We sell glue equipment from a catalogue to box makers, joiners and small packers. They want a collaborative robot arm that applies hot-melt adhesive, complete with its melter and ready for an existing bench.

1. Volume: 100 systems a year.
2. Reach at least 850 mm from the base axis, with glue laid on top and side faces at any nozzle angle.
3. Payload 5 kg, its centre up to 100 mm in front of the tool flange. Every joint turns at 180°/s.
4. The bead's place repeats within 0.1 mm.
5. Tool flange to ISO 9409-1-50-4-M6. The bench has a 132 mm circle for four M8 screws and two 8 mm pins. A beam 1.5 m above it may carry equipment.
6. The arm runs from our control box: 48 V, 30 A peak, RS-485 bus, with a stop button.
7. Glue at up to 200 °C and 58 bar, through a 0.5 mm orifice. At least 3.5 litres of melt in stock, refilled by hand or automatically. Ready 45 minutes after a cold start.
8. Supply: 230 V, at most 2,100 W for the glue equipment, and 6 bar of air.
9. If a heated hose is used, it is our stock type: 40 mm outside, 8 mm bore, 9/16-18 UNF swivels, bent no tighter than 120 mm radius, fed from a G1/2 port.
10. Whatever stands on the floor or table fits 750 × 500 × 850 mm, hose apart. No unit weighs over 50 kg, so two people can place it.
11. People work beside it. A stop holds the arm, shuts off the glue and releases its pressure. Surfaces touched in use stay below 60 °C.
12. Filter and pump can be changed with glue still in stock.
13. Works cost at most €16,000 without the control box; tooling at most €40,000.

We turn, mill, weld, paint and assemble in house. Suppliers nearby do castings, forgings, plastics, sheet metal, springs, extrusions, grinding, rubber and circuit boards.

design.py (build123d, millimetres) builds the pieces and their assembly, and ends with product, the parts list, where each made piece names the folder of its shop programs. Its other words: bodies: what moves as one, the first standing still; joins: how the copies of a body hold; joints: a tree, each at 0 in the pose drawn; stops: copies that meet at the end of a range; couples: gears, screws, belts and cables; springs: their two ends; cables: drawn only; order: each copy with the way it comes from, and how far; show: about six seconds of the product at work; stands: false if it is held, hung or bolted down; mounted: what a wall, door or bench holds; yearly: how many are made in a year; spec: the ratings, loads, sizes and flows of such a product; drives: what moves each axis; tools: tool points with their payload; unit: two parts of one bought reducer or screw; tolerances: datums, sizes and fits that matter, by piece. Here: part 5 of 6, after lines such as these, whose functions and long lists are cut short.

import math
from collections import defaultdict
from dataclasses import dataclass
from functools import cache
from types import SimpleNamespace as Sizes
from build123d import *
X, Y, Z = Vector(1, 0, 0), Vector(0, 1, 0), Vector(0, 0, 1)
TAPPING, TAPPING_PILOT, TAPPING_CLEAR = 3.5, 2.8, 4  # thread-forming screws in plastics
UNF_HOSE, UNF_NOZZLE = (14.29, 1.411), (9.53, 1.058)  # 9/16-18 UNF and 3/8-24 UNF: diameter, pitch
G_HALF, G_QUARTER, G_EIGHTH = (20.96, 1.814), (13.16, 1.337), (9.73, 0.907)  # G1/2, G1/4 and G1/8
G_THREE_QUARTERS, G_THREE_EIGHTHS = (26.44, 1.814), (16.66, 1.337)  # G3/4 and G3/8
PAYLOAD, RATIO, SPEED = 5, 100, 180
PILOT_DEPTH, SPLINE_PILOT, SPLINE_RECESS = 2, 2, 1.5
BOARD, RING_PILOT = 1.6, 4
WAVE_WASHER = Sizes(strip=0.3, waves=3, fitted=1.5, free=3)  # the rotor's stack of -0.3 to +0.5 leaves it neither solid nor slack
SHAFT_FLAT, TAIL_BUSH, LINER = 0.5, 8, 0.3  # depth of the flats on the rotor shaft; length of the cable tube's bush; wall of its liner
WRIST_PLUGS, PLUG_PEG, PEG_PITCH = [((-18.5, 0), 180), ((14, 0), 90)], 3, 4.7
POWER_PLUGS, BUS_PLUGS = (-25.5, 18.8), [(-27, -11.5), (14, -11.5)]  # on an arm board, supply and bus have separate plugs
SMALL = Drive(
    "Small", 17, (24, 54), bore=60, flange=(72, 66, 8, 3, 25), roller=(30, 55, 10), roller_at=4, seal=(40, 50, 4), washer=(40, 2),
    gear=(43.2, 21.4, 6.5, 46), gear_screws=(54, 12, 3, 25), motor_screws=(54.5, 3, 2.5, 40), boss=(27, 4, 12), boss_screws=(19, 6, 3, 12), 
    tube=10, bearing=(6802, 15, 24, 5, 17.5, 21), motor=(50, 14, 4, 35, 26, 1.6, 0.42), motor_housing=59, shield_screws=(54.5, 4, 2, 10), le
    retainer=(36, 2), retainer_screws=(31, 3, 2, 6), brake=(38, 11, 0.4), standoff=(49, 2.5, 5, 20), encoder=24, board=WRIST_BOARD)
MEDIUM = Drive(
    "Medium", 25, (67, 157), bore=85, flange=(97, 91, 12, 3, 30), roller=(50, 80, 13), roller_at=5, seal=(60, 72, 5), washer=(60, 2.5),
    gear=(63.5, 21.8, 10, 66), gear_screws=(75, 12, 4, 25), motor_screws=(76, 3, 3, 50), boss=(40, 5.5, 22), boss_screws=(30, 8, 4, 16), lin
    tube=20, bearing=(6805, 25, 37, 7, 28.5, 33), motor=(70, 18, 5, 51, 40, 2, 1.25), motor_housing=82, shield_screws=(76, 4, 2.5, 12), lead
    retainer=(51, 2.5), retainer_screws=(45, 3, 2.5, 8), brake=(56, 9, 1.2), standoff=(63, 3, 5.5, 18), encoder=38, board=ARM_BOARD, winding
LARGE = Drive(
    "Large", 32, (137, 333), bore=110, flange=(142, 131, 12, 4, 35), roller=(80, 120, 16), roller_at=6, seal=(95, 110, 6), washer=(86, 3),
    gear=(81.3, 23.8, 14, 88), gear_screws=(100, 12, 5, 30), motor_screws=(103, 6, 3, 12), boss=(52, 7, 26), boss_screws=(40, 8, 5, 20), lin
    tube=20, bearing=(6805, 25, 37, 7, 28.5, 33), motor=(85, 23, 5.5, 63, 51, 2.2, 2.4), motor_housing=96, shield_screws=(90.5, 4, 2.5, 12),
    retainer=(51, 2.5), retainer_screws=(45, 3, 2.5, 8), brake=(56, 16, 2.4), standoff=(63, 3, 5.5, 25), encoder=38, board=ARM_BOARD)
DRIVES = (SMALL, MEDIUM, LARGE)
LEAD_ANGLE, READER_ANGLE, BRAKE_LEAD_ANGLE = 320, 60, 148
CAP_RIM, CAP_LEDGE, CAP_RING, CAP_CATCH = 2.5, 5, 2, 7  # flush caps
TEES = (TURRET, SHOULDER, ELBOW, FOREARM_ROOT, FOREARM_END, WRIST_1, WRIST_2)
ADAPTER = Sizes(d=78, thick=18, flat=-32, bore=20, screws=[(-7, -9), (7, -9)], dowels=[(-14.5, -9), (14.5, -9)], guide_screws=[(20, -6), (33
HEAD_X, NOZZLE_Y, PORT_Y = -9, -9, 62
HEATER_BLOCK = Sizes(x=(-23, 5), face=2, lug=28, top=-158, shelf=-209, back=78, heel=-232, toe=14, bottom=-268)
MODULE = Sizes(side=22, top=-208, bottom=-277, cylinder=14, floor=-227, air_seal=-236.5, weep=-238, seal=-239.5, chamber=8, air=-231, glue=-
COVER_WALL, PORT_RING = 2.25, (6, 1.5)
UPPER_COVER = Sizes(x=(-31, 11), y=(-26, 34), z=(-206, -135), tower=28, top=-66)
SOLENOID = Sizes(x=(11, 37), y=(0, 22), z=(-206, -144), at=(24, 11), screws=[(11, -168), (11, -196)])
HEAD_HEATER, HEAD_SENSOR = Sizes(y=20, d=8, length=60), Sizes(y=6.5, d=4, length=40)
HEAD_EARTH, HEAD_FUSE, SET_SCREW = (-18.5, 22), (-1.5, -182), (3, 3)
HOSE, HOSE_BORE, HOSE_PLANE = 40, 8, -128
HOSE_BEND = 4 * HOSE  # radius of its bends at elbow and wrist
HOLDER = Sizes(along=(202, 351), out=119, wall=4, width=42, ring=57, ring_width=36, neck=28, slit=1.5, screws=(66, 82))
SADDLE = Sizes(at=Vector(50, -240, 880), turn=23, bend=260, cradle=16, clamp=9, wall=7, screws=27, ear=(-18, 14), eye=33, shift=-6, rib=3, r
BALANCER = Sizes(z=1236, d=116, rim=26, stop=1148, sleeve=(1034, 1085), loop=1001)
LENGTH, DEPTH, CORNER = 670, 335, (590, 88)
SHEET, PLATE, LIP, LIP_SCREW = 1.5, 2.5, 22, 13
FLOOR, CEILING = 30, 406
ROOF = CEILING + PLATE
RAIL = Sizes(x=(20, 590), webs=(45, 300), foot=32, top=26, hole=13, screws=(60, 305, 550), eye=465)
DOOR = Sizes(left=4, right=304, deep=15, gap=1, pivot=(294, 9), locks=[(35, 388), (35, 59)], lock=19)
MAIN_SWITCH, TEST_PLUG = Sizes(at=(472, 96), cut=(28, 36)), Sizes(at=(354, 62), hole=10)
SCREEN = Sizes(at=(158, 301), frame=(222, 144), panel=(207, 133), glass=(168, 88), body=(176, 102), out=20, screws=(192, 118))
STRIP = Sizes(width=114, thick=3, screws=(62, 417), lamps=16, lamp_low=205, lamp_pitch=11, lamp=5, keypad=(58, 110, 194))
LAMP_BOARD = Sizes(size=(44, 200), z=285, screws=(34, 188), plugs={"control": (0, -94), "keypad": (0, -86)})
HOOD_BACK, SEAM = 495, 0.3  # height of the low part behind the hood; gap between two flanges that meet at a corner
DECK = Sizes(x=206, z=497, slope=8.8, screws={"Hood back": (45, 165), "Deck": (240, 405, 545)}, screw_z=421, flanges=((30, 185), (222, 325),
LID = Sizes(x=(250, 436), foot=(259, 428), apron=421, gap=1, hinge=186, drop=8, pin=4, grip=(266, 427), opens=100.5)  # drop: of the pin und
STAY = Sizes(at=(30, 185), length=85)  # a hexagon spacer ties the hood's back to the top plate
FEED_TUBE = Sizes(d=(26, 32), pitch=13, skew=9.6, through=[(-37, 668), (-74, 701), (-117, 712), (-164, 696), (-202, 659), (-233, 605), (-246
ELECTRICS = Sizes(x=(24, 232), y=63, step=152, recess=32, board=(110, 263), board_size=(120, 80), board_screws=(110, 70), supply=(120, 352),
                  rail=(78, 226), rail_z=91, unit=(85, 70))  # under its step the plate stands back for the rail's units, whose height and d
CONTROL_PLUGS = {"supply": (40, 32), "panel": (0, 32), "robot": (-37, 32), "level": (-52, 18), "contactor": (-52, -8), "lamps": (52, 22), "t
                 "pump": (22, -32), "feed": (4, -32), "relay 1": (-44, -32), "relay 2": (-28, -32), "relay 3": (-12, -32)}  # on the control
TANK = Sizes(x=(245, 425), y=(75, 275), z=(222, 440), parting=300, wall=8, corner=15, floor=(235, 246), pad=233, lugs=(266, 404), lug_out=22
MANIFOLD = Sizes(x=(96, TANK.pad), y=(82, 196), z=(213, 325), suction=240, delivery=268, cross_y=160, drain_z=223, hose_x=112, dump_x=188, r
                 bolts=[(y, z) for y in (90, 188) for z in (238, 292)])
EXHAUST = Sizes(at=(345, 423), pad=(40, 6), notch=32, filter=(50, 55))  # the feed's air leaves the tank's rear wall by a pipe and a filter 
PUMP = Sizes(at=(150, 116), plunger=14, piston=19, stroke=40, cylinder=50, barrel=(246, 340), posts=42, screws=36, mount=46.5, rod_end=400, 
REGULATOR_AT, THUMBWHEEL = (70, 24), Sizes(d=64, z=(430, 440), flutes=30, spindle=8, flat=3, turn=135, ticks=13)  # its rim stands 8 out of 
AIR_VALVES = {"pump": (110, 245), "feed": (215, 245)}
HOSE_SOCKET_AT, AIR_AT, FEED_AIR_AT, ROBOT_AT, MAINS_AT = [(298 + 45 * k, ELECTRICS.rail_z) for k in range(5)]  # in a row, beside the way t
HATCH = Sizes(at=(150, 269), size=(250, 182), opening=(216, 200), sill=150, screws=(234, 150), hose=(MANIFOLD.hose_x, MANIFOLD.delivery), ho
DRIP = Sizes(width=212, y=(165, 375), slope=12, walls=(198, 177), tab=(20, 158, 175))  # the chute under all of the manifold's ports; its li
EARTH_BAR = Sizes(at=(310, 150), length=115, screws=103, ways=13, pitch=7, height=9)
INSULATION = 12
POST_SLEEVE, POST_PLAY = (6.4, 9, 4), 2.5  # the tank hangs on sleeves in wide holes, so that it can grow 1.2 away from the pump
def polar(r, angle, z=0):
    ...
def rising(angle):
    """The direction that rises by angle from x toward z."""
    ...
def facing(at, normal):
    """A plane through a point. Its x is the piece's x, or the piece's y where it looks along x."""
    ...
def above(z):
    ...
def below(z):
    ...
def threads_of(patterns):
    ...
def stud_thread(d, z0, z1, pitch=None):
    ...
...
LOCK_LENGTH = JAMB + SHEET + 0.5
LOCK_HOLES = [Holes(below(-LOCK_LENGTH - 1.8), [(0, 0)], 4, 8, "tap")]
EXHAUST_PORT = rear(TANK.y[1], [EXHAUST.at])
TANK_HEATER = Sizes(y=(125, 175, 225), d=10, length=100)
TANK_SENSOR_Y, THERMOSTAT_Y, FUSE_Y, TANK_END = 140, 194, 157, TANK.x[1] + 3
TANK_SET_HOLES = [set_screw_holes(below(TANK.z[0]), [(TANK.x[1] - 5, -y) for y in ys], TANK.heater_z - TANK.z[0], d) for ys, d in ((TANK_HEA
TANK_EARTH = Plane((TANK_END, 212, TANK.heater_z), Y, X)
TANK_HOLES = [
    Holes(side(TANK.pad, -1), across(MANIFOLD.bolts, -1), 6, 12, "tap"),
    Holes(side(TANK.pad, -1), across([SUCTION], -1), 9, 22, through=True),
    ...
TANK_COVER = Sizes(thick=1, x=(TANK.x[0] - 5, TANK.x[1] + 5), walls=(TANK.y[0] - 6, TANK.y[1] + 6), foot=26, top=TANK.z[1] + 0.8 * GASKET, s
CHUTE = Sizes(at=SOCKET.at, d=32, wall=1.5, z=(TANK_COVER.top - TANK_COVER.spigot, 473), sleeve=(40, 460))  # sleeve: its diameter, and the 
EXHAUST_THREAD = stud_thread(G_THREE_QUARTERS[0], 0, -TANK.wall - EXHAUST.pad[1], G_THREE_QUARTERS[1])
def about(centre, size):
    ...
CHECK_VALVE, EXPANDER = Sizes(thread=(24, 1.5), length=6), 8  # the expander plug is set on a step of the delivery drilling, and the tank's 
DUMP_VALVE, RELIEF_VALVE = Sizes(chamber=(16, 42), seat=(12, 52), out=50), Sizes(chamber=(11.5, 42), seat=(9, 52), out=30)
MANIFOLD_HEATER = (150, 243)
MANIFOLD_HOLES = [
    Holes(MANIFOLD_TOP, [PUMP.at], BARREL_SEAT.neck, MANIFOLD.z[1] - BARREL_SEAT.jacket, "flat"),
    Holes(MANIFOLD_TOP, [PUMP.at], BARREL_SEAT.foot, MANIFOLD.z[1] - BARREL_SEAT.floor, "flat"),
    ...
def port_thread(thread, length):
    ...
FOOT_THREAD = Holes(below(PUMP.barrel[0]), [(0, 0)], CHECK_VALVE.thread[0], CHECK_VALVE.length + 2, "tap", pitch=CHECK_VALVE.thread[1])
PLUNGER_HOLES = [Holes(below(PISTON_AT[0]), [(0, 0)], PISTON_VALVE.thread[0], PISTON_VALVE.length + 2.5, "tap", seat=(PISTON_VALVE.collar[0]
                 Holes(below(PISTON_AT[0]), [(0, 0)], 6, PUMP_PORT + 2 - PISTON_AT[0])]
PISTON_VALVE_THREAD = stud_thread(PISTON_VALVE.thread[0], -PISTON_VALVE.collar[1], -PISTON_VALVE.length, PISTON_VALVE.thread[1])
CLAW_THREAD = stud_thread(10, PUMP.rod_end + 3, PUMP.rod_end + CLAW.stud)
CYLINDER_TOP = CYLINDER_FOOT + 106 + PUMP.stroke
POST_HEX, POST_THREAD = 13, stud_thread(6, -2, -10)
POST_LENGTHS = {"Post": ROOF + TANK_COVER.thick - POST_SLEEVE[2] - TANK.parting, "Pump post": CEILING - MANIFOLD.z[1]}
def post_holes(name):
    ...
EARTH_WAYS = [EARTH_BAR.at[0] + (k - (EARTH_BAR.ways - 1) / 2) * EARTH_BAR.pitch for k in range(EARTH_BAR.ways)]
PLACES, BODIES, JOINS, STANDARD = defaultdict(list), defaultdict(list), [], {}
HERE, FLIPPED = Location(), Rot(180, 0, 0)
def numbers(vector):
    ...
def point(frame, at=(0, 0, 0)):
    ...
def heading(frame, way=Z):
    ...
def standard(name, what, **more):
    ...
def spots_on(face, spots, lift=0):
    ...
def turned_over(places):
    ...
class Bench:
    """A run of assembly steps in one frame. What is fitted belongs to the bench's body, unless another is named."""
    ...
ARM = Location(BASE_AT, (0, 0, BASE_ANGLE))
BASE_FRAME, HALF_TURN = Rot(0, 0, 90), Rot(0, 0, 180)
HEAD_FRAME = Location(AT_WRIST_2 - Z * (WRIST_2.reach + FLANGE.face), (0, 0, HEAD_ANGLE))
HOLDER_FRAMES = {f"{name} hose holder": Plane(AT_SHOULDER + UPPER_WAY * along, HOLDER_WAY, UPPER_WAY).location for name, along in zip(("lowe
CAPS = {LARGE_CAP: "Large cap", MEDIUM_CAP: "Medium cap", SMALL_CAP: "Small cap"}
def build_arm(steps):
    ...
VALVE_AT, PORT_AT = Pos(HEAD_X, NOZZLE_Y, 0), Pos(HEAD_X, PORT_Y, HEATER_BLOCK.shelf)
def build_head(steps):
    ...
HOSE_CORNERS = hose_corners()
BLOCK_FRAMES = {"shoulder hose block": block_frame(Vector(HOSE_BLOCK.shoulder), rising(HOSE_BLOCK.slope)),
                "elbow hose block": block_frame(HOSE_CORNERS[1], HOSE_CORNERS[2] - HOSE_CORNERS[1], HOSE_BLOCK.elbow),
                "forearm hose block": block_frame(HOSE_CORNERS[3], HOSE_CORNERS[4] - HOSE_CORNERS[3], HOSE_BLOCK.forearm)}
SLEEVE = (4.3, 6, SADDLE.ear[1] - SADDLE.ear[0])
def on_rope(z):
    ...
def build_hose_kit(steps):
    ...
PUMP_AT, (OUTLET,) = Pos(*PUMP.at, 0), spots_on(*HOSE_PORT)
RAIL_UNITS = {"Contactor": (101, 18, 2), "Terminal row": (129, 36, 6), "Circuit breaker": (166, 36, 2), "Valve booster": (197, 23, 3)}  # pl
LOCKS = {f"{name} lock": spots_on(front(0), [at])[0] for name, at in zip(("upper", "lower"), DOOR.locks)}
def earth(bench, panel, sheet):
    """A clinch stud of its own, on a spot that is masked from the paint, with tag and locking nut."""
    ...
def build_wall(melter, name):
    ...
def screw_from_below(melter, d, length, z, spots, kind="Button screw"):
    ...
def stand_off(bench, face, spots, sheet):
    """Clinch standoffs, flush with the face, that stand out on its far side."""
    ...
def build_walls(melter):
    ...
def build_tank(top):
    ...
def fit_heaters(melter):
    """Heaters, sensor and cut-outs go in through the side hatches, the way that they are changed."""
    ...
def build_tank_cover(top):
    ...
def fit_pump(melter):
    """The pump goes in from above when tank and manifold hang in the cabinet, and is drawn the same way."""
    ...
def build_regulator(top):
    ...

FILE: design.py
def build_top(melter):
    top = melter.aside()
    plate = top.fit("Top plate")
    top.clinch(4, turned_over(spots_on(above(CEILING), [*REGULATOR_SCREWS, DECK.foot_screw])), plate)
    top.clinch(4, spots_on(front(FLANGE_BACK - PLATE), COVER_SCREWS), plate)
    top.clinch(4, turned_over(HOOD_FOOT.places(SHEET + PLATE)), plate)
    top.clinch(PIVOT, spots_on(above(ROOF), [DOOR.pivot]), plate)
    top.fit_all("Roof grommet", spots_on(above(ROOF), [ROOF_GROMMET, ROOF_AIR_HOLE]), 10, snap=plate)
    top.fit("Hood stay", Z, 10, Pos(*STAY.at, ROOF))
    screw_from_below(top, 4, 8, CEILING, [STAY.at])
    earth(top, "Top plate", plate)
    top.take("tank", build_tank(top), -Z, 120)
    top.fit("Tank gasket", Z, 10)
    top.take("tank cover", build_tank_cover(top), Z, 40)
    washers = above(ROOF + TANK_COVER.thick)
    top.fit_all("Post sleeve", spots_on(washers, TANK_POSTS, -POST_SLEEVE[2]), 10)
    top.fit_all(standard("Wide washer M6", "ISO7093 M6"), spots_on(washers, TANK_POSTS), 10)
    top.screw(6, 16, spots_on(washers, TANK_POSTS, 1.6), "Button screw")
    top.fit_all("Cover end insulation", [Pos(x + way * INSULATION / 2, 0, 0) for x, way in zip(TANK_COVER.x, (-1, 1))], 40, glue=plate)
    top.take("regulator", build_regulator(top), Z, 20)
    top.screw(4, 8, spots_on(above(ROOF + 2), REGULATOR_SCREWS), "Button screw")
    return top


def build_electrics(melter):
    bay, plate = build_wall(melter, "Electrics plate")
    behind, board_screws = PLATE_FACE.offset(-SHEET), corners(ELECTRICS.board, ELECTRICS.board_screws)
    bay.clinch(4, turned_over(spots_on(behind, RELAY_SCREWS + [EARTH_AT]) + spots_on(RECESS_FACE, DIN_SCREWS, -SHEET)), plate)
    stand_off(bay, *rear(ELECTRICS.y + SHEET, board_screws), plate)
    bay.fit_all("Plate grommet", spots_on(PLATE_FACE, [SIGNAL_HOLE]) + spots_on(RECESS_FACE, [POWER_HOLE]), 10, snap=plate)
    bay.fit_all("Power supply", spots_on(PLATE_FACE, [ELECTRICS.supply]), 10)
    bay.screw(3, 5, turned_over(spots_on(behind, SUPPLY_SCREWS)), "Button screw")
    bay.fit_all("Control board", spots_on(PLATE_FACE, [ELECTRICS.board], STANDOFF_LENGTH - SHEET), 10)
    bay.screw(3, 6, spots_on(PLATE_FACE, board_screws, STANDOFF_LENGTH - SHEET + BOARD))
    bay.fit_all("Heater relay", spots_on(PLATE_FACE, [(x, ELECTRICS.relay_z) for x in ELECTRICS.relays]), 10)
    bay.screw(4, 8, spots_on(PLATE_FACE, RELAY_SCREWS, 3), "Button screw", 25)
    (rail,) = bay.fit_all("DIN rail", spots_on(RECESS_FACE, [(sum(ELECTRICS.rail) / 2, ELECTRICS.rail_z)]), 10)
    bay.screw(4, 8, spots_on(RECESS_FACE, DIN_SCREWS, 1), "Button screw", 10)
    for unit, (x, _, _) in RAIL_UNITS.items():
        bay.fit_all(unit, spots_on(RECESS_FACE, [(x, ELECTRICS.rail_z)]), 10, snap=rail)
    bay.fit_all("Earth tag", spots_on(PLATE_FACE, [EARTH_AT]), 5)
    bay.screw(4, 8, spots_on(PLATE_FACE, [EARTH_AT], 1), "Button screw")
    return bay


def build_door(melter):
    door = melter.aside(body="door")
    skin = door.fit("Door")
    earth(door, "Door", skin)
    door.fit("Screen frame", -Y, 10)
    door.step([panel := door.place("Touch panel"), door.place("Screen glass", glue=panel)], -Y, 35)
    door.screw(4, 20, spots_on(*rear(SHEET, SCREEN_SCREWS)), "Button screw")
    for lock, at in LOCKS.items():
        door.step([door.place("Lock housing", at, snap=skin), door.place("Lock core", at, lock)], -Y, 25)
        door.fit_all("Lock tongue", [at], 10, -Z, lock)
        door.fit_all(standard("Washer M4", "ISO7089 M4"), turned_over([at * Pos(0, 0, -LOCK_LENGTH - 2)]), 5, body=lock)
        door.screw(4, 8, turned_over([at * Pos(0, 0, -LOCK_LENGTH - 2.8)]), "Button screw", body=lock)
    return door

def build_lid(deck):
    lid = deck.aside(body="lid")
    flap = lid.fit("Lid")
    lid.fit_all(standard("Lid stud", "STUD M4x25", material="stainless steel"), spots_on(SHIELD_FACE, SHIELD_SPOTS, -SHIELD.under), 27, -Z, press=flap)
    lid.fit("Lid grip", -Y, 10)
    lid.screw(TAPPING, 9.5, GRIP_SCREWS.places(), "Tapping screw")
    lid.fit("Lid gasket", -SLOPE.z_dir, 30)
    lid.fit_all("Lid spacer", spots_on(SHIELD_FACE, SHIELD_SPOTS, -SHIELD.spacer[2]), 30)
    lid.fit("Lid insulation", -SLOPE.z_dir, 25)
    lid.fit("Heat shield", -SLOPE.z_dir, 15)
    lid.fit_all(standard("Nut M4", "ISO4032 M4", material="stainless steel"), spots_on(SHIELD_FACE, SHIELD_SPOTS, 1), 12)  # with threadlocker that bears 230 C
    return lid


def build_covers(melter):
    back = melter.aside()
    shell = back.fit("Hood back")
    back.clinch(4, turned_over(HOOD_LIP.places(2 * SHEET)), shell)
    back.fit("Cable grommet", Z, 10, Pos(*SENSOR_ENTRY, HOOD_BACK), snap=shell)
    back.fit("Feed elbow", -Y, 24, glue=shell)
    melter.take("hood back", back, path=[[0, 10, 0], [0, 0, 120]])
    melter.screw(4, 8, [Pos(*STAY.at, HOOD_BACK)], "Button screw")
    deck = melter.aside()
    deck.fit("Deck")
    socket = deck.fit("Feed socket", SLOPE.z_dir, 10)
    deck.screw(TAPPING, 13, SOCKET_SCREWS.places(), "Tapping screw")
    deck.take("lid", build_lid(deck), SLOPE.z_dir, 80)
    (pin,) = deck.fit_all("Lid pin", [HINGE.offset((sum(LID_SPAN) - LID_PIN_LENGTH) / 2).location], LID_PIN_LENGTH + 10, -Z)
    for x, way in LID_SIDES:
        deck.fit_all("Push-on clip", [facing(HINGE.offset(x + SHEET * way).origin, HINGE.z_dir * way).location], 8, clamp=pin)
    melter.take("deck", deck, SLOPE.z_dir, 100)
    lid = {copy: [0, -250, 150] for copy in BODIES["lid"]}  # it stands open for this screw
    melter.step([melter.place("Button screw M4x8", Pos(*DECK.foot_screw, ROOF + SHEET))], Z, 70, aside=lid)
    melter.fit_all("Level sensor", [SENSOR_SEAT.location], SENSOR_SEAT.origin.Z - FULL_LEVEL + 5, glue=socket)
    melter.screw(4, 8, [at for holes in COVER_HOLES.values() for at in holes.places()], "Button screw")
    melter.fit_all("Exhaust filter", spots_on(*EXHAUST_PORT), DEPTH - TANK.y[1] + 20)
    melter.fit("Hood", X.cross(HOOD_REAR.z_dir), 220)
    for holes in (HOOD_LIP, HOOD_FOOT):
        melter.screw(4, 8, holes.places(), "Button screw")
    strip = melter.aside()
    plate = strip.fit("Corner strip")
    strip.fit("Light guide", -CORNER_FACE.z_dir, 10, glue=plate)
    strip.fit("Keypad", CORNER_FACE.z_dir, 10, glue=plate)
    melter.take("corner strip", strip, CORNER_FACE.z_dir, 15)
    melter.screw(5, 10, spots_on(STRIP_FACE, [(0, z) for z in STRIP.screws]), "Button screw")
    melter.fit_all("Hose clamp", [SOCKET_MOUTH.location], 15, clamp=socket)
    melter.step([melter.place("Feed tube", press=["Feed socket-1", "Feed elbow-1"])], in_place="threaded")


def build_melter():
    melter = Bench(HERE, "base")
    floor = melter.fit("Floor plate")
    melter.clinch(5, spots_on(above(FLOOR), RAIL_SCREWS), floor)
    melter.clinch(PIVOT, turned_over(spots_on(above(FLOOR - PLATE), [DOOR.pivot])), floor)
    melter.clinch(4, turned_over(spots_on(above(FLOOR - PLATE), EARTH_BAR_SCREWS)), floor)
    melter.fit("Earth bar", Z, 10)
    melter.screw(4, 16, spots_on(above(FLOOR + EARTH_BAR.height), EARTH_BAR_SCREWS), "Button screw")
    melter.clinch(3, turned_over(spots_on(above(FLOOR - PLATE), AIR_VALVE_SCREWS)), floor)
    melter.fit_all("Air valve", list(AIR_VALVE_FRAMES.values()), 10)
    melter.screw(3, 25, spots_on(above(FLOOR + AIR_VALVE.body[2]), AIR_VALVE_SCREWS))
    build_walls(melter)
    melter.take("electrics", build_electrics(melter), Z, 20)
    screw_from_below(melter, 4, 8, FLOOR - PLATE, FOOT_SCREWS["Electrics plate"])
    melter.take("top", build_top(melter), path=[[0, 4, 0], [0, 0, 220]])
    melter.fit(standard("Pivot washer", f"NYLON M{PIVOT}"), -Y, 20, Pos(*DOOR.pivot, FLOOR))
    melter.take("door", build_door(melter), -Y, 60)
    screw_from_below(melter, PIVOT, 12, FLOOR - PLATE - 2, [DOOR.pivot])
    melter.screw(PIVOT, 12, spots_on(above(ROOF + 2), [DOOR.pivot]), "Button screw")
    melter.take("left panel", build_wall(melter, "Left panel")[0], -X, 40)
    screw_from_below(melter, 4, 8, FLOOR - PLATE, FOOT_SCREWS["Left panel"])
    melter.screw(4, 8, spots_on(above(ROOF), ALL_WALL_SCREWS), "Button screw")
    fit_pump(melter)
    fit_heaters(melter)
    rails = [melter.fit("Foot rail", -Z, 10, Pos(sum(RAIL.x) / 2, web, 0) * turn) for web, turn in zip(RAIL.webs, (HERE, HALF_TURN))]
    screw_from_below(melter, 5, 8, FLOOR - 2 * PLATE, RAIL_SCREWS)
    melter.fit("Type plate", -Y, 10, glue=rails[0])
    for panel, face in SIDE_HATCHES.items():
        hatch = melter.aside(face.location)
        earth(hatch, "Side hatch", hatch.fit("Side hatch"))
        melter.take(f"hatch of the {panel.lower()}", hatch, face.z_dir, 20)
        melter.screw(4, 8, spots_on(face, SIDE_HATCH_SCREWS, SHEET), "Button screw")
    melter.fit("Drip chute", Y, DEPTH - DRIP.y[0] + 10)
    melter.screw(4, 8, spots_on(*rear(DEPTH + SHEET, DRIP_SCREWS)), "Button screw")
    hatch = melter.aside()
    plate = hatch.fit("Hatch")
    earth(hatch, "Hatch", plate)
    hatch.fit_all("Hose grommet", spots_on(*rear(DEPTH + SHEET, [HATCH.hose])), 10, snap=plate)
    melter.take("hatch", hatch, Y, 20)
    melter.screw(4, 8, spots_on(*rear(DEPTH + SHEET, HATCH_SCREWS)), "Button screw")
    build_covers(melter)
    return melter.steps


ORDER = build_melter()
build_arm(ORDER)
build_head(ORDER)
build_hose_kit(ORDER)


# ================================================================ Cables
MAINS, EARTH, DIRECT = ("brown plastic", "blue plastic"), "#9bbb2e plastic", ("red plastic", "black plastic")
HOT_MAINS, HOT_EARTH = ("brown rubber", "blue rubber"), "#9bbb2e rubber"  # silicone in a glass braid, good to 250 C, for every wire that goes to hot metal


def stations(points, ways):
    return [[body, numbers(at), numbers(Vector(way).normalized())] for (body, at), way in zip(points, ways)]


def on(body, frame, *points):
    return [(body, point(frame, at)) for at in points]


def wire(d, finish, corners):
    """Straight runs between corners (body, point), each corner rounded."""
    points, ways = [corners[0]], [corners[1][1] - corners[0][1]]
    for k in range(1, len(corners) - 1):
        (_, a), (body, b), (_, c) = corners[k - 1:k + 2]
        come, go = (b - a).normalized(), (c - b).normalized()
        room = min((b - a).length / (1.02 if k == 1 else 2.04), (c - b).length / (1.02 if k == len(corners) - 2 else 2.04))
        lead = min(room, 4 * d * math.tan(math.radians(come.get_angle(go)) / 2))
        points += [(body, b - come * lead), (body, b + go * lead)] if lead > 0.5 else [(body, b)]
        ways += [come, go] if lead > 0.5 else [go]
    return {"d": d, "finish": finish, "through": stations(points + [corners[-1]], ways + [corners[-1][1] - corners[-2][1]])}


def fixed_wire(d, finish, *points):
    return wire(d, finish, on("base", HERE, *points))


def pair(d, finishes, apart, *points):
    """Two wires side by side in the melter."""
    return [fixed_wire(d, finish, *[Vector(p) + Vector(apart) * way for p in points]) for finish, way in zip(finishes, (-0.5, 0.5))]


HARNESS = Sizes(d=2.4, cores={"red plastic": -2.6, "black plastic": 0, "blue plastic": 2.6}, height=3)  # +48 V, 0 V, RS-485 pair


def harness(before, a):
    """From the board of the drive before, through its hollow shaft and the link, to the board of this one.
    In the wrist the crimped contacts are threaded first, and then click into their plug."""
    def level(drive):
        return drive.z.board - BOARD - HARNESS.height

    def plugs(drive, finish):
        """Where a core goes into the board, and where it leaves."""
        if finish == "blue plastic" and drive is not SMALL:
            return [(x, -y) for x, y in BUS_PLUGS]
        y, (((way_in, _), _), ((way_out, _), _)) = HARNESS.cores[finish], WRIST_PLUGS
        return [(way_in + y, 12), (way_out, y)] if drive is SMALL else [(x, y) for x in POWER_PLUGS]

    for finish, y in HARNESS.cores.items():
        here, corners, end = ARM * a.fixed, [], plugs(a.drive, finish)[0]
        if before:
            j, hub = before.drive, point(ARM * before.output, (0, 0, 0))
            corners = on(before.on, ARM * before.fixed, (*plugs(j, finish)[1], level(j)), (0, y, level(j)), (0, y, j.z.brake)) + [(a.on, hub + heading(here, Y) * y)]
        way = [(x, y if a.drive is SMALL else end[1], level(a.drive)) if z is None else (x, y, z) for x, z in a.cable]
        if a.drive is SMALL:  # round to the plug's mouth
            way += [(x, end[1] + 6 + y / 2, level(a.drive)) for x in (way[-1][0], end[0])]
        yield wire(HARNESS.d, finish, corners + on(a.on, here, *way, (*end, level(a.drive))))


def lead_sockets(j):
    """Radius and angle at which the leads of motor, brake and encoders plug into the underside of the driver board."""
    rim = j.board[1] / 2
    return {"motor": (j.lead_hole[0] if j is SMALL else rim - 9.5, LEAD_ANGLE), "brake": (j.brake[0] / 2 - 1, BRAKE_LEAD_ANGLE), "encoders": (j.encoder / 2 + 11, READER_ANGLE)}


def drive_leads(a):
    j, z, here, sockets = a.drive, a.drive.z, ARM * a.fixed, lead_sockets(a.drive)
    to_plug = [(*sockets["motor"], z.board)] if j is SMALL else [(33, LEAD_ANGLE - 17, z.board + 10), (31, LEAD_ANGLE - 35, z.board + 5), (31, LEAD_ANGLE - 35, z.board)]  # an arm's plug lies flat
    motor = [polar(j.lead_hole[0], LEAD_ANGLE, level) for level in (z.stack_end - j.motor[2], z.brake - 5)] + [polar(*at) for at in to_plug]
    brake = [polar(*sockets["brake"], level) for level in (z.reader, z.board)]
    encoders = [polar(j.encoder / 2 + 5.5, READER_ANGLE, z.reader - 5), *[polar(*sockets["encoders"], level) for level in (z.reader - 5, z.board)]]
    return [wire(d, finish, on(a.on, here, *path)) for d, finish, path in ((j.lead_hole[1] - 1.5, "black rubber", motor), (1.6, "yellow plastic", brake), (1.4, "grey plastic", encoders))]


HOSE_LOOP = Sizes(at=(-130, 640), r=240, heights=(210, 110, 40, 25, 45, 120))  # behind the melter it sags in a loop, which draws in as the waist turns
HOSE_BEHIND = [Vector(HOSE_LOOP.at) + polar(HOSE_LOOP.r, 60 * k, z) for k, z in enumerate(HOSE_LOOP.heights)] + [(240, 560, 232), (314, 582, 335)]
HOSE_BY_TURRET = (-137, HOSE_PLANE, 118)


def hose_bend(before, corner, after, bodies, radius=HOSE_BEND):
    """Body, point and way at even steps along the arc that rounds a corner: one for each of the bodies."""
    come, go = (corner - before).normalized(), (after - corner).normalized()
    turn, about = come.get_angle(go), Axis((0, 0, 0), come.cross(go))
    spoke = come.cross(about.direction) * radius
    centre = corner - come * radius * math.tan(math.radians(turn) / 2) - spoke
    angles = [turn * k / (len(bodies) - 1) for k in range(len(bodies))]
    return [(body, point(ARM, centre + spoke.rotate(about, angle)), heading(ARM, come.rotate(about, angle))) for body, angle in zip(bodies, angles)]


def heated_hose():
    held = {body: ARM * frame * Pos(HOLDER.out if body in HOLDER_FRAMES else 0, 0, 0) for body, frame in {**BLOCK_FRAMES, **HOLDER_FRAMES}.items()}
    port, cuff = OUTLET * Pos(0, 0, CUFF.z[1]), HEAD_FRAME * PORT_AT * Pos(0, 0, CUFF.z[1])
    holder, past_holder, elbow, before_saddle, crest, past_saddle, wrist = HOSE_CORNERS

    def through(guide):
        return "upper arm" if guide in HOLDER_FRAMES else guide, held[guide].position, heading(held[guide])

    loop = [*on("base", port, (0, 0, 0), (0, 0, 60)), *on("base", HERE, *HOSE_BEHIND), *on("turret", ARM, HOSE_BY_TURRET), through("shoulder hose block")]
    lay = [("base", port.position, heading(port)),
           *[(body, at, (after[1] - at).normalized() + (at - before[1]).normalized()) for before, (body, at), after in zip(loop, loop[1:-1], loop[2:])],
           *map(through, ("shoulder hose block", *HOLDER_FRAMES)),
           *hose_bend(holder, past_holder, elbow, ["upper arm"] * 3), through("elbow hose block"),
           *hose_bend(past_holder, elbow, before_saddle, ["upper arm"] * 5),
           *hose_bend(elbow, before_saddle, crest, ["upper arm", "upper arm", "forearm"]), through("forearm hose block"),
           *hose_bend(before_saddle, crest, past_saddle, ["saddle"] * 3, SADDLE.bend),
           *hose_bend(past_saddle, wrist, cuff.position, ["second wrist"] * 4),
           ("head", (ARM * cuff).position, -heading(ARM * cuff))]
    return {"d": HOSE, "finish": "#1f6140 rubber", "through": stations([(body, at) for body, at, _ in lay], [way for *_, way in lay])}


def head_cables():
    head, cuff_top = ARM * HEAD_FRAME, HEATER_BLOCK.shelf + CUFF.z[1]
    (sx, sy), neck, top = SOLENOID.at, UPPER_COVER.top - COVER_WALL - 4, HEATER_BLOCK.top + 4
    (fuse_x, fuse_z), fuse_y = HEAD_FUSE, HEATER_BLOCK.face - 18
    runs = [(5, "#1f6140 rubber", [(HEAD_X, PORT_Y - CUFF.d / 2 + 1.5, cuff_top), (HEAD_X, 30, -80), (HEAD_X, 30, -48), (HEAD_X, 11, -48)]),
            (1.6, HOT_MAINS[0], [(HEAD_X, -4, neck), (HEAD_X, -4, -140), (fuse_x, -20.5, -160), (fuse_x, -20.5, fuse_z + 5), (fuse_x, fuse_y, fuse_z + 5)]),
            (1.6, HOT_MAINS[0], [(fuse_x, fuse_y, fuse_z - 5), (fuse_x, -20.5, fuse_z - 5), (HEAD_X - 5, -18, fuse_z - 5), (HEAD_X - 5, -6, -147), (HEAD_X - 1, HEAD_HEATER.y, -147), (HEAD_X - 1, HEAD_HEATER.y, top)]),
            (1.6, HOT_MAINS[1], [(HEAD_X - 1, 3, neck), (HEAD_X - 1, 3, -136), (HEAD_X + 1, HEAD_HEATER.y, -146), (HEAD_X + 1, HEAD_HEATER.y, top)]),
            (1.6, HOT_EARTH, [(HEAD_X - 3, -3, neck), (HEAD_X - 3, -3, -132), (HEAD_EARTH[0], -9, -145), (HEAD_EARTH[0], -9, top - 1.5), (HEAD_EARTH[0], HEAD_EARTH[1] - 18, top - 1.5)]),
            (3, "grey rubber", [(HEAD_X + 3, -2, neck), (HEAD_X + 3, -2, -130), (HEAD_X + 3, HEAD_SENSOR.y, -143), (HEAD_X, HEAD_SENSOR.y, top)]),  # two cores in a sheath
            (5, "black rubber", [(sx, sy, SOLENOID.z[1] + 78), (sx, sy, -26), (sx, 46, -26), (HEAD_X + 21, PORT_Y - 8, cuff_top)]),
            (6, "black plastic", [(sx, SOLENOID.y[1] + 8, SOLENOID.z[0] + 20), (sx + 9, PORT_Y, SOLENOID.z[0] + 20), (sx + 9, PORT_Y, -140), (HEAD_X + CUFF.d / 2, PORT_Y, -140)]),  # both air tubes are of PTFE, good to 260 C
            (6, "black plastic", [(sx, sy, MODULE.air + ELBOW_UP), (sx, sy, SOLENOID.z[0])])]
    return [wire(d, finish, on("head", head, *path)) for d, finish, path in runs]


def balancer_rope():
    def at(body, z):
        return body, (ARM * on_rope(z)).position

    return wire(2, "steel", [at("base", BALANCER.z - BALANCER.d / 2 - 17), at("base", BALANCER.stop - 6), at("saddle", BALANCER.sleeve[1]), at("saddle", BALANCER.sleeve[0] + 4)])


def earth_wires():
    """From the mains inlet to the earth bar, and from there to each metal piece that can be touched."""
    def from_tag(face, lead=12):
        return [face.from_local_coords((0, -18 - on, 2.5)) for on in (0, lead)]

    tags = {name: from_tag(face.offset(thick)) for name, (face, thick) in EARTH_STUDS.items()}
    rear_hatch, left_hatch = ([point(face.location, at) for at in tags["Side hatch"]] for face in SIDE_HATCHES.values())
    low, inlet = FLOOR + 4, Vector(MAINS_AT[0] - 4, DEPTH - 9, MAINS_AT[1])
    supply = Vector(ELECTRICS.supply[0] - 49.5, ELECTRICS.y - 18, ELECTRICS.supply[1] + 10)  # its earth terminal, beside live and neutral
    runs = [("base", [*left_hatch, (30, left_hatch[1].Y, 120), (30, left_hatch[1].Y, low), (60, 166, low)], 166), ("base", [*tags["Left panel"], (70, 162, low)], 162), ("base", tags["Rear panel"], 285),
            ("base", [*tags["Hatch"], (282, 322, 200), (282, 305, low)], 268), ("base", [*from_tag(PLATE_FACE.shift_origin((EARTH_AT[0], ELECTRICS.y, EARTH_AT[1])), 27), (238, 55, 280), (238, 55, 70), (250, 90, low)], 110),
            ("base", [supply, supply - X * 12, (27, 35, supply.Z), (27, 35, low), (246, 35, low)], 95),
            ("door", [*tags["Door"], (240, 30, 45)], 80), ("base", tags["Middle panel"], 100), ("base", [inlet, inlet - Y * 40, (inlet.X - 20, 230, low)], 215),
            ("base", [*from_tag(TANK_EARTH), (TANK_END + 2.5, TANK_EARTH.origin.Y, low)], 197), ("base", [*tags["Top plate"], (540, 150, 370), (540, 150, low)], 125),
            ("base", [*rear_hatch, (rear_hatch[1].X, 300, 120), (rear_hatch[1].X, 240, low)], 184), ("base", tags["Corner cover"], 170)]
    for x, (body, path, y) in zip(EARTH_WAYS, runs):
        yield wire(2.6, HOT_EARTH, on(body, HERE, *path) + on("base", HERE, (x, y, low), (x, EARTH_BAR.at[1] + math.copysign(4, y - EARTH_BAR.at[1]), low)))


def melter_cables():
    e, inside = ELECTRICS, DEPTH - 9
    (contactor, terminals, breaker, booster), (rail_low, rail_top), y = (unit[0] for unit in RAIL_UNITS.values()), about(e.rail_z, e.unit[0]), e.y - 18
    rail_y, low_lane, top_lane = e.y + e.recess - 28, rail_low - 9, rail_top + 9
    (power_x, power_z), (signal_x, signal_z) = POWER_HOLE, SIGNAL_HOLE
    board_y = e.y - STANDOFF_LENGTH + SHEET - BOARD
    switch_x, switch_z = MAIN_SWITCH.at
    aisle, left_aisle = (HATCH.at[0] + way * (DRIP.width / 2 + 14) for way in (1, -1))  # on the two sides of the drip chute
    relay_low, relay_top, heater_end, heater_z = e.relay_z - 29, e.relay_z + 29, TANK_END + 4, TANK.heater_z
    socket, robot, air, feed_air = (Vector(x, inside, z) for x, z in (HOSE_SOCKET_AT, ROBOT_AT, AIR_AT, FEED_AIR_AT))

    def from_bay(x, z, k):
        """From a relay or a unit on the rail through the grommet of the power cables; k is the wire's place in it."""
        at, depth, lane = Vector(power_x, 0, power_z) + rising(40 * k) * 7, y if z == relay_low else rail_y, low_lane if z == rail_low else top_lane
        return [(x, depth, z), (x, depth, lane), (at.X, depth, lane), (at.X, depth, at.Z), (at.X, e.y + e.recess + 40, at.Z)]

    def to_board(plug, *path):
        x, z = (a + b for a, b in zip(e.board, CONTROL_PLUGS[plug]))
        return [*path, (x, board_y - 20, z), (x, board_y, z)]

    def signal(d, finish, plug, k, *path):
        """Past the drip chute, and through the grommet of the signal cables to the control board."""
        at = Vector(signal_x, 0, signal_z) + rising(72 * k) * 7
        return fixed_wire(d, finish, *to_board(plug, *path, (aisle + 5 * k, e.y + 25, at.Z), at + Y * (e.y + 25), at + Y * (board_y - 20)))

    def port(valve, name, out=0):
        x, y = AIR_VALVE.lead if name == "lead" else AIR_VALVE.ports[name]
        return point(AIR_VALVE_FRAMES[valve], (x, y + math.copysign(out, y), AIR_VALVE.body[2] / 2))

    cables = pair(2.6, MAINS, (0, 0, 8), (MAINS_AT[0], inside, MAINS_AT[1]), (MAINS_AT[0], 200, MAINS_AT[1]), (switch_x + 6, 100, switch_z), (switch_x + 6, 26, switch_z))
    cables += pair(2.6, MAINS, (-6, 0, 4), (switch_x - 6, 26, switch_z), (switch_x - 6, y + 5, switch_z), (270, y + 5, switch_z), (225, rail_y, low_lane), (breaker, rail_y, low_lane), (breaker, rail_y, rail_low - 2))
    cables += pair(2.6, MAINS, (0, 8, 0), (breaker, rail_y, rail_top), (breaker, rail_y, top_lane), (terminals + 12, rail_y, top_lane), (terminals + 12, rail_y, rail_top))
    cables += pair(2, MAINS, (0, 8, 0), (terminals - 12, rail_y, rail_low), (terminals - 12, rail_y, low_lane), (27, y, low_lane), (27, y, e.supply[1]), (e.supply[0] - 49.5, y, e.supply[1]))
    cables += pair(2, DIRECT, (6, 0, 0), *to_board("supply", (e.supply[0] + 43, e.y - 14, e.supply[1] - 25), (e.supply[0] + 43, board_y - 20, e.supply[1] - 25), (e.supply[0] + 43, board_y - 20, e.supply[1] - 48)))
    for k, finish in enumerate((*DIRECT, "white plastic")):  # the booster's 24 V, its 0 V and its trigger
        path = to_board("booster", (booster, rail_y, rail_top), (booster, rail_y, top_lane), (booster, y - 22, top_lane), (booster, y - 22, relay_top + 5))
        cables.append(fixed_wire(1.6, finish, *[Vector(at) + X * 3.5 * (k - 1) for at in path]))
    for z, lane in ((rail_low, low_lane), (rail_top, top_lane)):
        cables.append(fixed_wire(2.6, MAINS[0], (terminals - 6, rail_y + 8, z), (terminals - 6, rail_y + 8, lane), (contactor + 5, rail_y + 8, lane), (contactor + 5, rail_y + 8, z)))
    cables += pair(1.6, DIRECT, (4, 0, 0), *to_board("contactor", (contactor - 4, rail_y - 12, rail_top), (contactor - 4, rail_y - 12, top_lane), (contactor - 4, y - 22, top_lane), (contactor - 4, y - 22, relay_top + 30)))
    for k, x in enumerate(e.relays):
        cables += pair(1.6, DIRECT, (4, 0, 0), *to_board(f"relay {k + 1}", (x + 14, y, relay_top), (x + 14, y, relay_top + 10)))
        cables.append(fixed_wire(2.2, MAINS[0], (terminals + 6 - 4 * k, rail_y - 8, rail_top), (terminals + 6 - 4 * k, rail_y - 8, top_lane), (x - 14, y - 2, top_lane + 3), (x - 14, y - 2, relay_low)))
    thermostat, junction = Vector(TANK_END + 18, THERMOSTAT_Y, heater_z), Vector(TANK_END + 60, TANK_HEATER.y[1], heater_z - 60)
    manifold_end, (live, neutral) = Vector(MANIFOLD.x[0] - 4, *MANIFOLD_HEATER), HOT_MAINS
    fuse = Vector(thermostat.X, FUSE_Y, heater_z)
    cables.append(fixed_wire(2.2, live, *from_bay(e.relays[0] + 14, relay_low, 0), junction - Y * 20, fuse + Vector(40, -5, -8), fuse - Y * 5))
    cables.append(fixed_wire(2.2, live, fuse + Y * 5, fuse + Vector(16, 5, -10), thermostat + Vector(16, 5, -10), thermostat + Y * 5))
    for k, heater in enumerate(TANK_HEATER.y):
        cables.append(fixed_wire(2, live, thermostat - Y * 5, thermostat + Vector(22, -5, 0), (heater_end + 36, heater + 1, heater_z + 8), (heater_end, heater + 1, heater_z)))
        cables.append(fixed_wire(2, neutral, *from_bay(terminals - 12, rail_top, k + 1), junction - Z * 5 * (k + 1), (heater_end + 50, heater - 1, heater_z), (heater_end, heater - 1, heater_z)))
    cables.append(fixed_wire(2, live, thermostat - Y * 5, thermostat + Vector(28, -5, 0), junction + Z * 15, (60, 130, junction.Z + 15), (60, manifold_end.Y + 1, manifold_end.Z), manifold_end + Y))
    cables.append(fixed_wire(2, neutral, *from_bay(terminals - 12, rail_top, 4), (54, manifold_end.Y - 1, manifold_end.Z), manifold_end - Y))
    for k, (x, z, finish) in enumerate([(e.relays[1] + 14, relay_low, MAINS[0]), (e.relays[2] + 14, relay_low, MAINS[0]), (terminals - 15, rail_top, MAINS[1])]):
        cables.append(fixed_wire(2, finish, *from_bay(x, z, k + 5), socket + Vector(3 * k - 3, -185, 3 * k), socket + Vector(3 * k - 3, 0, 2)))
    cables.append(fixed_wire(2, EARTH, (MAINS_AT[0] + 4, inside, MAINS_AT[1]), (MAINS_AT[0] + 4, inside - 30, MAINS_AT[1]), (MAINS_AT[0] - 15, inside - 45, 115), socket + Vector(25, -45, 24), socket + Vector(4, -30, -3), socket + Vector(4, 0, -3)))
    cables.append(fixed_wire(2.4, "black rubber", *from_bay(booster, rail_low, 8), socket + Vector(0, -185, -4), socket - Z * 4))
    cables.append(signal(2, "red rubber", "tank", 0, (heater_end, TANK_SENSOR_Y, heater_z), (heater_end + 28, TANK_SENSOR_Y, heater_z), (heater_end + 28, e.y + 25, signal_z + 5)))
    cables.append(signal(3, "grey plastic", "hose", 1, socket + Vector(-3, 0, -3), socket + Vector(-3, -40, -3), (aisle + 5, 215, 150)))
    cables.append(signal(4, "grey plastic", "robot", 2, robot, robot - Y * 70, (aisle + 25, 200, 150)))
    for k, valve in enumerate(AIR_VALVES, 3):
        cables.append(signal(4, "grey plastic", valve, k, port(valve, "lead"), port(valve, "lead", 20) + Z * 5, (aisle + 5 * k, 150, 70)))
    lamp, keys = (CORNER_FACE.from_local_coords((x, LAMP_BOARD.z + z, -STANDOFF_LENGTH - BOARD)) for x, z in LAMP_BOARD.plugs.values())
    tail, inward = CORNER_FACE.from_local_coords((*KEYPAD_TAIL, STRIP.thick)), -CORNER_FACE.z_dir
    cables.append(fixed_wire(4, "grey plastic", *to_board("lamps", lamp, lamp + inward * 30, (450, 36, 200), (240, 36, 250))))
    cables.append(fixed_wire(1.4, "grey plastic", tail, tail + inward * 25, keys + inward * 15 + CORNER_WAY * 10, keys + inward * 15, keys))
    cables.append(wire(4, "grey plastic", on("door", HERE, (SCREEN.at[0] + SCREEN.body[0] / 2, 5.5, SCREEN.at[1]), (280, 5.5, SCREEN.at[1])) + on("base", HERE, *to_board("panel", (280, 26, 340), (200, 22, 310)))))
    sensor, (entry_x, entry_y) = facing(SENSOR_SEAT.origin + Z * 6, -FEED_PLANE.x_dir).offset(5.5), SENSOR_ENTRY
    cables.append(fixed_wire(6, "black rubber", *to_board("level", sensor.origin, sensor.offset(40).origin, (141, 225, 531), (entry_x, entry_y, 533), (entry_x, entry_y, 450), (entry_x + 5, 75, 450), (*ROOF_GROMMET, 450),
                                                          (*ROOF_GROMMET, 415), (*ROOF_GROMMET, 399), (60, 30, 399))))
    hose_x, hose_z = HATCH.hose
    cuff = Vector(hose_x - CUFF.d / 2, MANIFOLD.y[1] + 60, hose_z)
    cables.append(fixed_wire(8, "black rubber", socket + Y * 39, socket + Y * 75, socket + Vector(0, 75, 135), (hose_x - 50, DEPTH + 66, 226), (hose_x - 26, DEPTH + 45, hose_z), (hose_x - 26, MANIFOLD.y[1] + 105, hose_z), cuff + Y * 20))
    (air_x, air_y), (regulator_x, regulator_y), valve_z = ROOF_AIR_HOLE, REGULATOR_AT, CYLINDER_TOP + 16
    pump_air, pilot = [port("pump", "outlet"), port("pump", "outlet", 22) + Z * 5], Vector(MANIFOLD.dump_x, MANIFOLD.y[1] + DUMP_VALVE.out, MANIFOLD.delivery)
    tubes = [*[[air, air - Y * 35, air + Vector(-60, -45, -25), port(valve, "supply", 22) + Z * 30, port(valve, "supply", 22), port(valve, "supply")] for valve in AIR_VALVES],
             [port("feed", "outlet"), port("feed", "outlet", 22) + Z * 5, feed_air + Vector(-30, -70, -35), feed_air - Y * 40, feed_air],
             [*pump_air, pump_air[1] + Z * 65, (left_aisle, 245, 110), (left_aisle, 245, 330), (air_x, air_y, 350), (air_x, air_y, 480), (regulator_x - 8, regulator_y + 26, 480)],
             [(regulator_x + 20, regulator_y + 6, 485), (regulator_x + 45, regulator_y + 6, 485), (86, PUMP.at[1], valve_z - 40), (86, PUMP.at[1], valve_z), (PUMP.at[0] - 36, PUMP.at[1], valve_z)]]
    cables += [fixed_wire(6, "blue plastic", *path) for path in tubes]
    hot_tubes = [[*pump_air, pump_air[1] + Z * 50, (left_aisle, 290, 100), (left_aisle, 290, 320), (pilot.X, 290, 320), (pilot.X, 290, pilot.Z), pilot],
                 [air, air - Y * 28, air + Vector(-30, -45, 25), (left_aisle, cuff.Y + 15, 120), (left_aisle, cuff.Y, cuff.Z), cuff]]  # PTFE
    cables += [fixed_wire(6, "white plastic", *path) for path in hot_tubes]
    return cables


# ================================================================ Pieces
PIECES = dict(STANDARD)

CAST_ALLOY = "aluminium A356"  # the foundry treats the links to T6 before they are machined
BAR_ALLOY, HARD_ALLOY, SHEET_STEEL = "aluminium 6061-T6", "aluminium 7075-T6", "steel DC01"
ARM_WHITE, PANEL_GREY, PANEL_WHITE, COVER_WHITE = "#e6e6e6 paint", "#c9cacc paint", "#eef2f4 paint", "#e2e6e8 paint"


def made(name, material, finish, threads=(), **more):
    PIECES[name] = {"folder": name.lower().replace(" ", "_"), "material": material, "finish": finish, **({"threads": listed(threads)} if threads else {}), **more}


def bought(name, what, material, finish, grams, threads=(), **more):
    PIECES[name] = {"bought": what, "material": material, "finish": finish, "grams": grams, **({"threads": listed(threads)} if threads else {}), **more}


def listed(threads):
    return [{**thread, "from": numbers(thread["from"]), "to": numbers(thread["to"])} for thread in threads]


def dowel_to_pilot(face, j, pilot, pilot_z):
    """Hub and link meet on a pilot and a dowel at once, so both pieces hold the two closely to each other. face: where they seat."""
    seat, skin, dowel = (numbers(face.from_local_coords(at)) for at in ((-j.link_screws[0] / 2, 0, 0), (0, pilot / 2, pilot_z), (j.link_screws[0] / 2, 0, -2)))
    return {"general": "ISO 2768-mK", "datums": [seat, skin, dowel], "features": [{"at": skin, "position": PILOT_POSITION}, {"at": dowel, "position": DOWEL_POSITION}]}


def dowel_pair(way):
    """Adapter (way 1) and bracket (-1) meet on two dowels."""
    holes = [[ADAPTER.flat + 2 * way, y, z] for y, z in ADAPTER.dowels]
    return {"general": "ISO 2768-mK", "datums": [[ADAPTER.flat, 0, holes[0][2]], *holes], "features": [{"at": at, "position": DOWEL_POSITION} for at in holes]}


DOWEL_POSITION, PILOT_POSITION = 0.02, 0.025
TOLERANCES = {**{f"{j.name} output hub": dowel_to_pilot(above(j.z.hub), j, pilot_size(j.seal[0]), -1) for j in DRIVES},
              **{t.name: dowel_to_pilot(t.run_face.offset(-PILOT_DEPTH), t.run_end[1], t.run_end[1].seal[0], 1) for t in TEES if t.run_end[0] == "floor"},
              "Tool flange": dowel_to_pilot(below(SMALL.z.hub), SMALL, SMALL.seal[0], 1), "Flange adapter": dowel_pair(1), "Head bracket": dowel_pair(-1)}
GRAMS = {  # circular spline, flexspline, wave generator; roller bearing's rings; stator, windings, rotor; brake, its disc
    SMALL: (75, 30, 45, 71, 49, 69, 43, 49, 70, 14), MEDIUM: (215, 75, 130, 157, 113, 161, 110, 113, 125, 35), LARGE: (480, 150, 260, 402, 298, 291, 170, 191, 220, 35)}
ROLLER_RATING = {SMALL: 8.4, MEDIUM: 20.9, LARGE: 42.1}
for j in DRIVES:
    for part, material, finish, holes in (("gear housing", HARD_ALLOY, "aluminium", []), ("bearing housing", HARD_ALLOY, "aluminium", []), ("output hub", "steel C45", "steel", output_hub_holes(j)),
                                          ("clamp washer", "wear steel 450 HB", "nickel", []), ("cable tube", "stainless steel 304", "stainless steel", []),
                                          ("motor housing", BAR_ALLOY, "aluminium", motor_housing_holes(j)), ("end shield", BAR_ALLOY, "aluminium", end_shield_holes(j)), ("rotor shaft", "steel C45", "steel", [])):
        made(f"{j.name} {part}", material, finish, threads_of(holes))
    gear = f"strain wave reducer, cup component set {j.size} with hollow wave generator (bore H6) and tapped circular spline, {RATIO} to 1, {j.torque[0]} N m"
    roller = "crossed roller bearing {} x {} x {}, {} kN".format(*j.roller, ROLLER_RATING[j])
    motor = f"frameless motor {j.motor[0]} x {j.motor[1]}, 48 V, {j.motor[6]} N m"
    brake = f"spring-applied brake {j.brake[2]} N m, 24 V, hollow, {j.brake[0]} x {j.brake[1]}"
    encoder = f"dual magnetic ring encoder {j.encoder}, absolute, 19 bit, 5 V"
    units = [("circular spline", gear, "steel"), ("flexspline", gear, "steel"), ("wave generator", gear, "steel"), ("roller bearing outer ring", roller, "steel"), ("roller bearing inner ring", roller, "steel"),
             ("stator", motor, "steel"), ("windings", motor, "copper"), ("rotor", motor, "steel"), ("brake", brake, "steel"), ("brake disc", brake, "steel")]
    for (part, what, material), grams in zip(units, GRAMS[j]):
        bought(f"{j.name} {part}", what, material, material, grams, threads_of({"brake": brake_holes(j), "circular spline": spline_holes(j)}.get(part, [])))
    for part in ("motor encoder ring", "output encoder ring"):
        bought(f"{j.name} {part}", encoder, "steel", "blackened steel", round(j.encoder / 4))
    bought(f"{j.name} encoder reader", encoder, "PA6", "green plastic", 1)
    bought(f"{j.name} lip seal", "shaft seal {} x {} x {}, NBR".format(*j.seal), "rubber NBR", "black rubber", round(j.seal[1] / 8))
    bought(f"{j.name} V-ring", f"V-ring seal for a {j.tube} mm shaft, NBR", "rubber NBR", "black rubber", j.tube / 25)
    bought(f"{j.name} tail bush", f"plain bush {j.tube} x {j.tube + 2} x {TAIL_BUSH}, filled PTFE, dry running, 5 m/s", "PTFE", "#c9b98f plastic", j.tube / 20)
    bought(f"{j.name} tube liner", f"polyamide cable sleeve for a {j.tube - 1} mm bore, flared at one end", "PA6", "white plastic", j.tube / 10)
    for part, inner in (("bearing shim", True), ("outer shim", False)):
        bought(f"{j.name} {part}", "shim ring {:g} x {:g}, 0.1 to 0.25 in steps of 0.025".format(*shim_size(j, inner)), "steel", "steel", j.roller[0] / 50)
    bought(f"{j.name} standoff", "hexagon standoff M{1} x {3}, male and female, {2} across flats".format(*j.standoff), "brass", "brass", 4, threads_of(standoff_holes(j)) + stud_thread(j.standoff[1], 0, -6))
    bought(f"Wave washer {j.bearing[0]}", f"wave spring washer for bearing {j.bearing[0]}, free height {WAVE_WASHER.free}, {2 * j.bearing[1] + 20} N at {WAVE_WASHER.fitted}", "spring steel", "steel", round(j.bearing[2] ** 2 / 3000, 2), flexible=True)
    made(f"Retainer {j.bearing[0]}", SHEET_STEEL, "zinc steel", threads_of(retainer_holes(j)))
    made(j.board[0], "FR4", "green plastic")
for t in TEES:
    made(t.name, CAST_ALLOY, ARM_WHITE, threads_of([holes for end in t.ends for holes in end_holes(t, *end)]))
made("Base", CAST_ALLOY, ARM_WHITE, threads_of(mouth_holes(BASE_TOP, MEDIUM, True) + BASE_HOLES))
made("Tool flange", BAR_ALLOY, ARM_WHITE, threads_of(TOOL_FLANGE_HOLES))
for name in ("Upper arm tube", "Forearm tube", *SEAM_RINGS):
    made(name, BAR_ALLOY, ARM_WHITE)
for cap, name in CAPS.items():
    made(name, "PA12", ARM_WHITE)
    bought(name + " seal", f"sealing ring of closed-cell sponge cord, {cap_ring_bore(cap)} x {CAP_RING}", "foam", "black rubber", round(cap / 250, 1))
bought("Base socket", "circular panel socket M20, keyed, 2 x 30 A and 4 signal pins", "brass", "nickel", 45, BASE_SOCKET_THREAD)

made("Flange adapter", BAR_ALLOY, "aluminium", threads_of(ADAPTER_HOLES))
made("Head bracket", BAR_ALLOY, "aluminium")
made("Thermal spacer", "PPS-GF40", "#2b2622 plastic")
made("Heater block", BAR_ALLOY, "black anodised aluminium", threads_of(HEATER_BLOCK_HOLES))
made("Valve body", BAR_ALLOY, "black anodised aluminium", threads_of(VALVE_HOLES))
made("Valve cap", "brass C360", "nickel", VALVE_CAP_THREAD)
made("Nozzle", "brass C360", "nickel", NOZZLE_THREAD)
made("Needle", "stainless steel 420", "stainless steel")
made("Valve piston", "brass C360", "brass")
made("Seal sleeve", "brass C360", "brass")
made("Valve spring", "stainless spring steel 301", "stainless steel")
for name in ("Upper head cover", "Lower head cover"):
    made(name, "PPS-GF40", "#28282a plastic")
for name, finish in (("Cable guide", "black plastic"), ("Hose holder", "#232323 plastic"),
                     ("Saddle", "#f2cf1d paint"), ("Saddle clamp", "#f2cf1d paint"), ("Thumbwheel", "black plastic"), ("Lid grip", "#8fc31f paint"), ("Feed socket", "#232323 plastic"), ("Screen frame", PANEL_GREY)):
    made(name, "PA12", finish)
made("Hose block", "PC-ABS", "#444446 plastic")
bought("Needle seal", "rod seal for a 2 mm rod in an 8 mm bore, FKM with a backing ring, 100 bar, 220 C", "rubber FKM", "black rubber", 0.5)
bought("Air seal", "rod seal for a 2 mm rod in a 6 mm bore, FKM, 10 bar, 220 C", "rubber FKM", "black rubber", 0.2)
bought("Ceramic spacer", "steatite spacer {} x {} x {}".format(*BEAD), "ceramic", "white plastic", 0.4)
bought("Head heater", f"heating element, ground sheath {HEAD_HEATER.d} x {HEAD_HEATER.length}, 230 V 150 W", "stainless steel", "stainless steel", 16)
bought("Tank heater", f"heating element, ground sheath {TANK_HEATER.d} x {TANK_HEATER.length}, 230 V 400 W", "stainless steel", "stainless steel", 40)
bought("Temperature sensor", f"Pt100 temperature sensor {HEAD_SENSOR.d} x {HEAD_SENSOR.length}", "stainless steel", "stainless steel", 4)
bought("Head connector", "rectangular connector, 6 poles, 230 V 10 A, keyed, snap-in", "PA6", "#b9babc plastic", 22)
SOLENOID_VALVE = "solenoid valve 3/2, 24 V 5 W, 8 bar, 120 C, with its plug"
bought("Solenoid valve", SOLENOID_VALVE, "aluminium", "#1c1c1e paint", 90, SOLENOID_THREAD)
bought("Valve plug", SOLENOID_VALVE, "brass", "nickel", 25, threads_of(PLUG_HOLES))
bought("Plug boot", SOLENOID_VALVE, "silicone", "#1f6140 rubber", 10)
bought("Air elbow", "push-in elbow M5, 6 mm tube, all metal, 200 C", "brass", "black paint", 30, ELBOW_THREAD)
bought("Head nipple", "hose nipple 9/16-18 UNF, 8 mm bore, with a captive FKM seal", "stainless steel", "stainless steel", 24, nipple_threads(UNF_HOSE))
bought("Outlet nipple", "hose nipple G1/2 to 9/16-18 UNF, 8 mm bore, with a captive FKM seal", "stainless steel", "stainless steel", 50, nipple_threads(G_HALF))
bought("Hose end", "end of heated hose, 8 mm bore, 9/16-18 UNF swivel, 230 V 300 W with a Pt100 and a 260 C thermal fuse, 100 bar", "PA6", "#28282a plastic", 130, HOSE_END_THREAD)
bought("Saddle sleeve", "spacer sleeve {} x {} x {}".format(*SLEEVE), "aluminium", "aluminium", 1.2)
bought("Rope link", f"wire link {HOOK.length} x {HOOK.wire}, 20 kg", "stainless steel", "stainless steel", 1.2)
bought("Lanyard", "wire rope lanyard with two loops, 60 long, 20 kg", "stainless steel", "stainless steel", 1.5)
bought("Balancer", "spring balancer 1 to 2.5 kg, 2 m rope", "steel", "chrome", 650)
bought("Rope stop", "rope stop for 2 mm rope", "rubber", "black rubber", 3)
bought("Rope eye", "rope eye with thimble and sleeve for 2 mm rope", "steel", "zinc steel", 25)

for name, finish in (("Floor plate", PANEL_GREY), ("Top plate", PANEL_GREY), ("Foot rail", "#9c9ea0 paint"), ("Middle panel", PANEL_GREY), ("Corner cover", PANEL_WHITE), ("Rear panel", PANEL_WHITE),
                     ("Left panel", PANEL_GREY), ("Door", PANEL_GREY), ("Hatch", PANEL_WHITE), ("Electrics plate", PANEL_GREY), ("Lock tongue", "zinc steel"),
                     ("Side hatch", PANEL_WHITE), ("Hood", COVER_WHITE), ("Hood back", COVER_WHITE), ("Deck", COVER_WHITE), ("Lid", COVER_WHITE), ("Pump plate", "zinc steel")):
    made(name, SHEET_STEEL, finish)
for name in ("Tank cover", "Front collar", "Rear collar", "Feed chute", "Heat shield", "Drip chute"):
    made(name, "stainless steel 304", "stainless steel")
for name in ("Tank gasket", "Lid gasket"):
    made(name, "silicone", "#b5482f rubber")  # closed-cell silicone sponge, good to 230 C
made("Type plate", "aluminium 5052-H32", "aluminium")
made("Corner strip", "acrylic", "#2a2a2c plastic")
made("Light guide", "resin", "#9be06a plastic")
made("Lid pin", "stainless steel 304", "stainless steel")
made("Control board", "FR4", "green plastic")
made("Lamp board", "FR4", "green plastic")
made("Tank", CAST_ALLOY, "aluminium", threads_of(TANK_HOLES + TANK_SET_HOLES))
made("Manifold", BAR_ALLOY, "aluminium", threads_of(MANIFOLD_HOLES))
made("Pump barrel", "stainless steel 420", "stainless steel", threads_of([FOOT_THREAD]))
made("Plunger", "stainless steel 420", "stainless steel", threads_of(PLUNGER_HOLES))
made("Pump coupling", "stainless steel 303", "stainless steel", CLAW_THREAD)
for name in POST_LENGTHS:
    made(name, "stainless steel 303", "stainless steel", POST_THREAD + threads_of(post_holes(name)))
for name in ("Side", "End", "Floor", "Wall", "Cover", "Cover end", "Lid", "Manifold front", "Manifold side", "Manifold floor", "Manifold top"):
    made(name + " insulation", "felt", "#d9d2b4 felt")  # aramid felt, good to 250 C, stuck on with a silicone adhesive that is good to 260 C
TOUCH_PANEL, CAM_LOCK, AIR_MOTOR = "touch panel 7 inch, 24 V 6 W", "quarter-turn cam lock, snap-in 19 square", f"air cylinder {PUMP.cylinder} x {PUMP.stroke}, double acting, with reversing valve, 6 bar"
bought("Touch panel", TOUCH_PANEL, "ABS", "#1e1e20 plastic", 520, threads_of(PANEL_HOLES))
bought("Screen glass", TOUCH_PANEL, "glass", "#d5dade plastic", 40)
bought("Keypad", "membrane keypad, 4 keys and a display, self-adhesive", "PET", "#3a3a3c plastic", 8)
bought("Lock housing", CAM_LOCK, "PA6", "#c9cacc plastic", 8)
bought("Lock core", CAM_LOCK, "zinc", "#3a3a3c paint", 14, threads_of(LOCK_HOLES))
bought("Main switch", "rocker switch, 2 poles, 250 V 16 A, snap-in", "PA6", "black plastic", 22)
bought("Hole plug", f"hole plug {TEST_PLUG.hole}", "PA6", "white plastic", 1)
bought("Feed tube", f"corrugated suction hose {FEED_TUBE.d[1]}, polyurethane", "TPU", "#e4e4e2 plastic", 120, flexible=True)
bought("Hood stay", f"hexagon spacer M4 x {STAY.length}, female at both ends", "steel", "zinc steel", 34, threads_of(STAY_HOLES))
bought("Feed elbow", f"suction elbow, barbed socket {FEED_TUBE.d[0]} to spigot {FEED_ELBOW.d}", "PVC", "grey plastic", 75)
bought("Push-on clip", f"push-on clip for a {LID.pin} mm shaft", "spring steel", "blackened steel", 0.15)
bought("Level sensor", "capacitive level probe 8 x 130, 24 V, switching, tip good to 250 C", "stainless steel", "black plastic", 45)
bought("Hose clamp", "worm-drive hose clamp 20 to 32, 9 wide", "stainless steel", "stainless steel", 14)
bought("Check valve", "screw-in ball check valve M24 x 1.5, spring loaded, opens at 0.05 bar, 200 C, 100 bar", "stainless steel", "stainless steel", 32, port_thread(CHECK_VALVE.thread, CHECK_VALVE.length - 0.5))
bought("Expander plug", f"expander sealing plug {EXPANDER} x {EXPANDER}, 300 bar", "stainless steel", "stainless steel", 2.5)
bought("Shut-off cock", "screw-in plug cock G3/8, 9 mm bore, turned with a key, 200 C, with captive FKM seals", "stainless steel", "stainless steel", 55, port_thread(G_THREE_EIGHTHS, 10))
bought("Exhaust filter", "exhaust air filter {} x {}, pleated stainless mesh, on a pipe nipple G3/4, 250 C".format(*EXHAUST.filter), "stainless steel", "stainless steel", 230, EXHAUST_THREAD)
bought("Chute sleeve", f"silicone hose {CHUTE.d} x {CHUTE.sleeve[0]}, 230 C", "silicone", "#b5482f rubber", 11)
bought("Lid spacer", "steatite spacer {} x {} x {}".format(*SHIELD.spacer), "ceramic", "white plastic", 1.5)
bought("Piston valve", "screw-in ball check valve M12 x 1.5, 200 C, 100 bar", "stainless steel", "stainless steel", 7, PISTON_VALVE_THREAD)
bought("Relief valve", "screw-in pressure relief valve G1/4, 65 bar, 200 C, with captive FKM seals", "stainless steel", "stainless steel", 75, port_thread(G_QUARTER, 10))
bought("Dump valve", "screw-in dump valve G1/2, opens at 0.3 bar at rest, shut by 4 bar of air, 200 C, 100 bar, with captive FKM seals", "stainless steel", "stainless steel", 220, port_thread(G_HALF, 10))
bought("Drain valve", "drain ball valve G1/4, turned with a key, 200 C, 100 bar", "stainless steel", "stainless steel", 85, port_thread(G_QUARTER, 10))
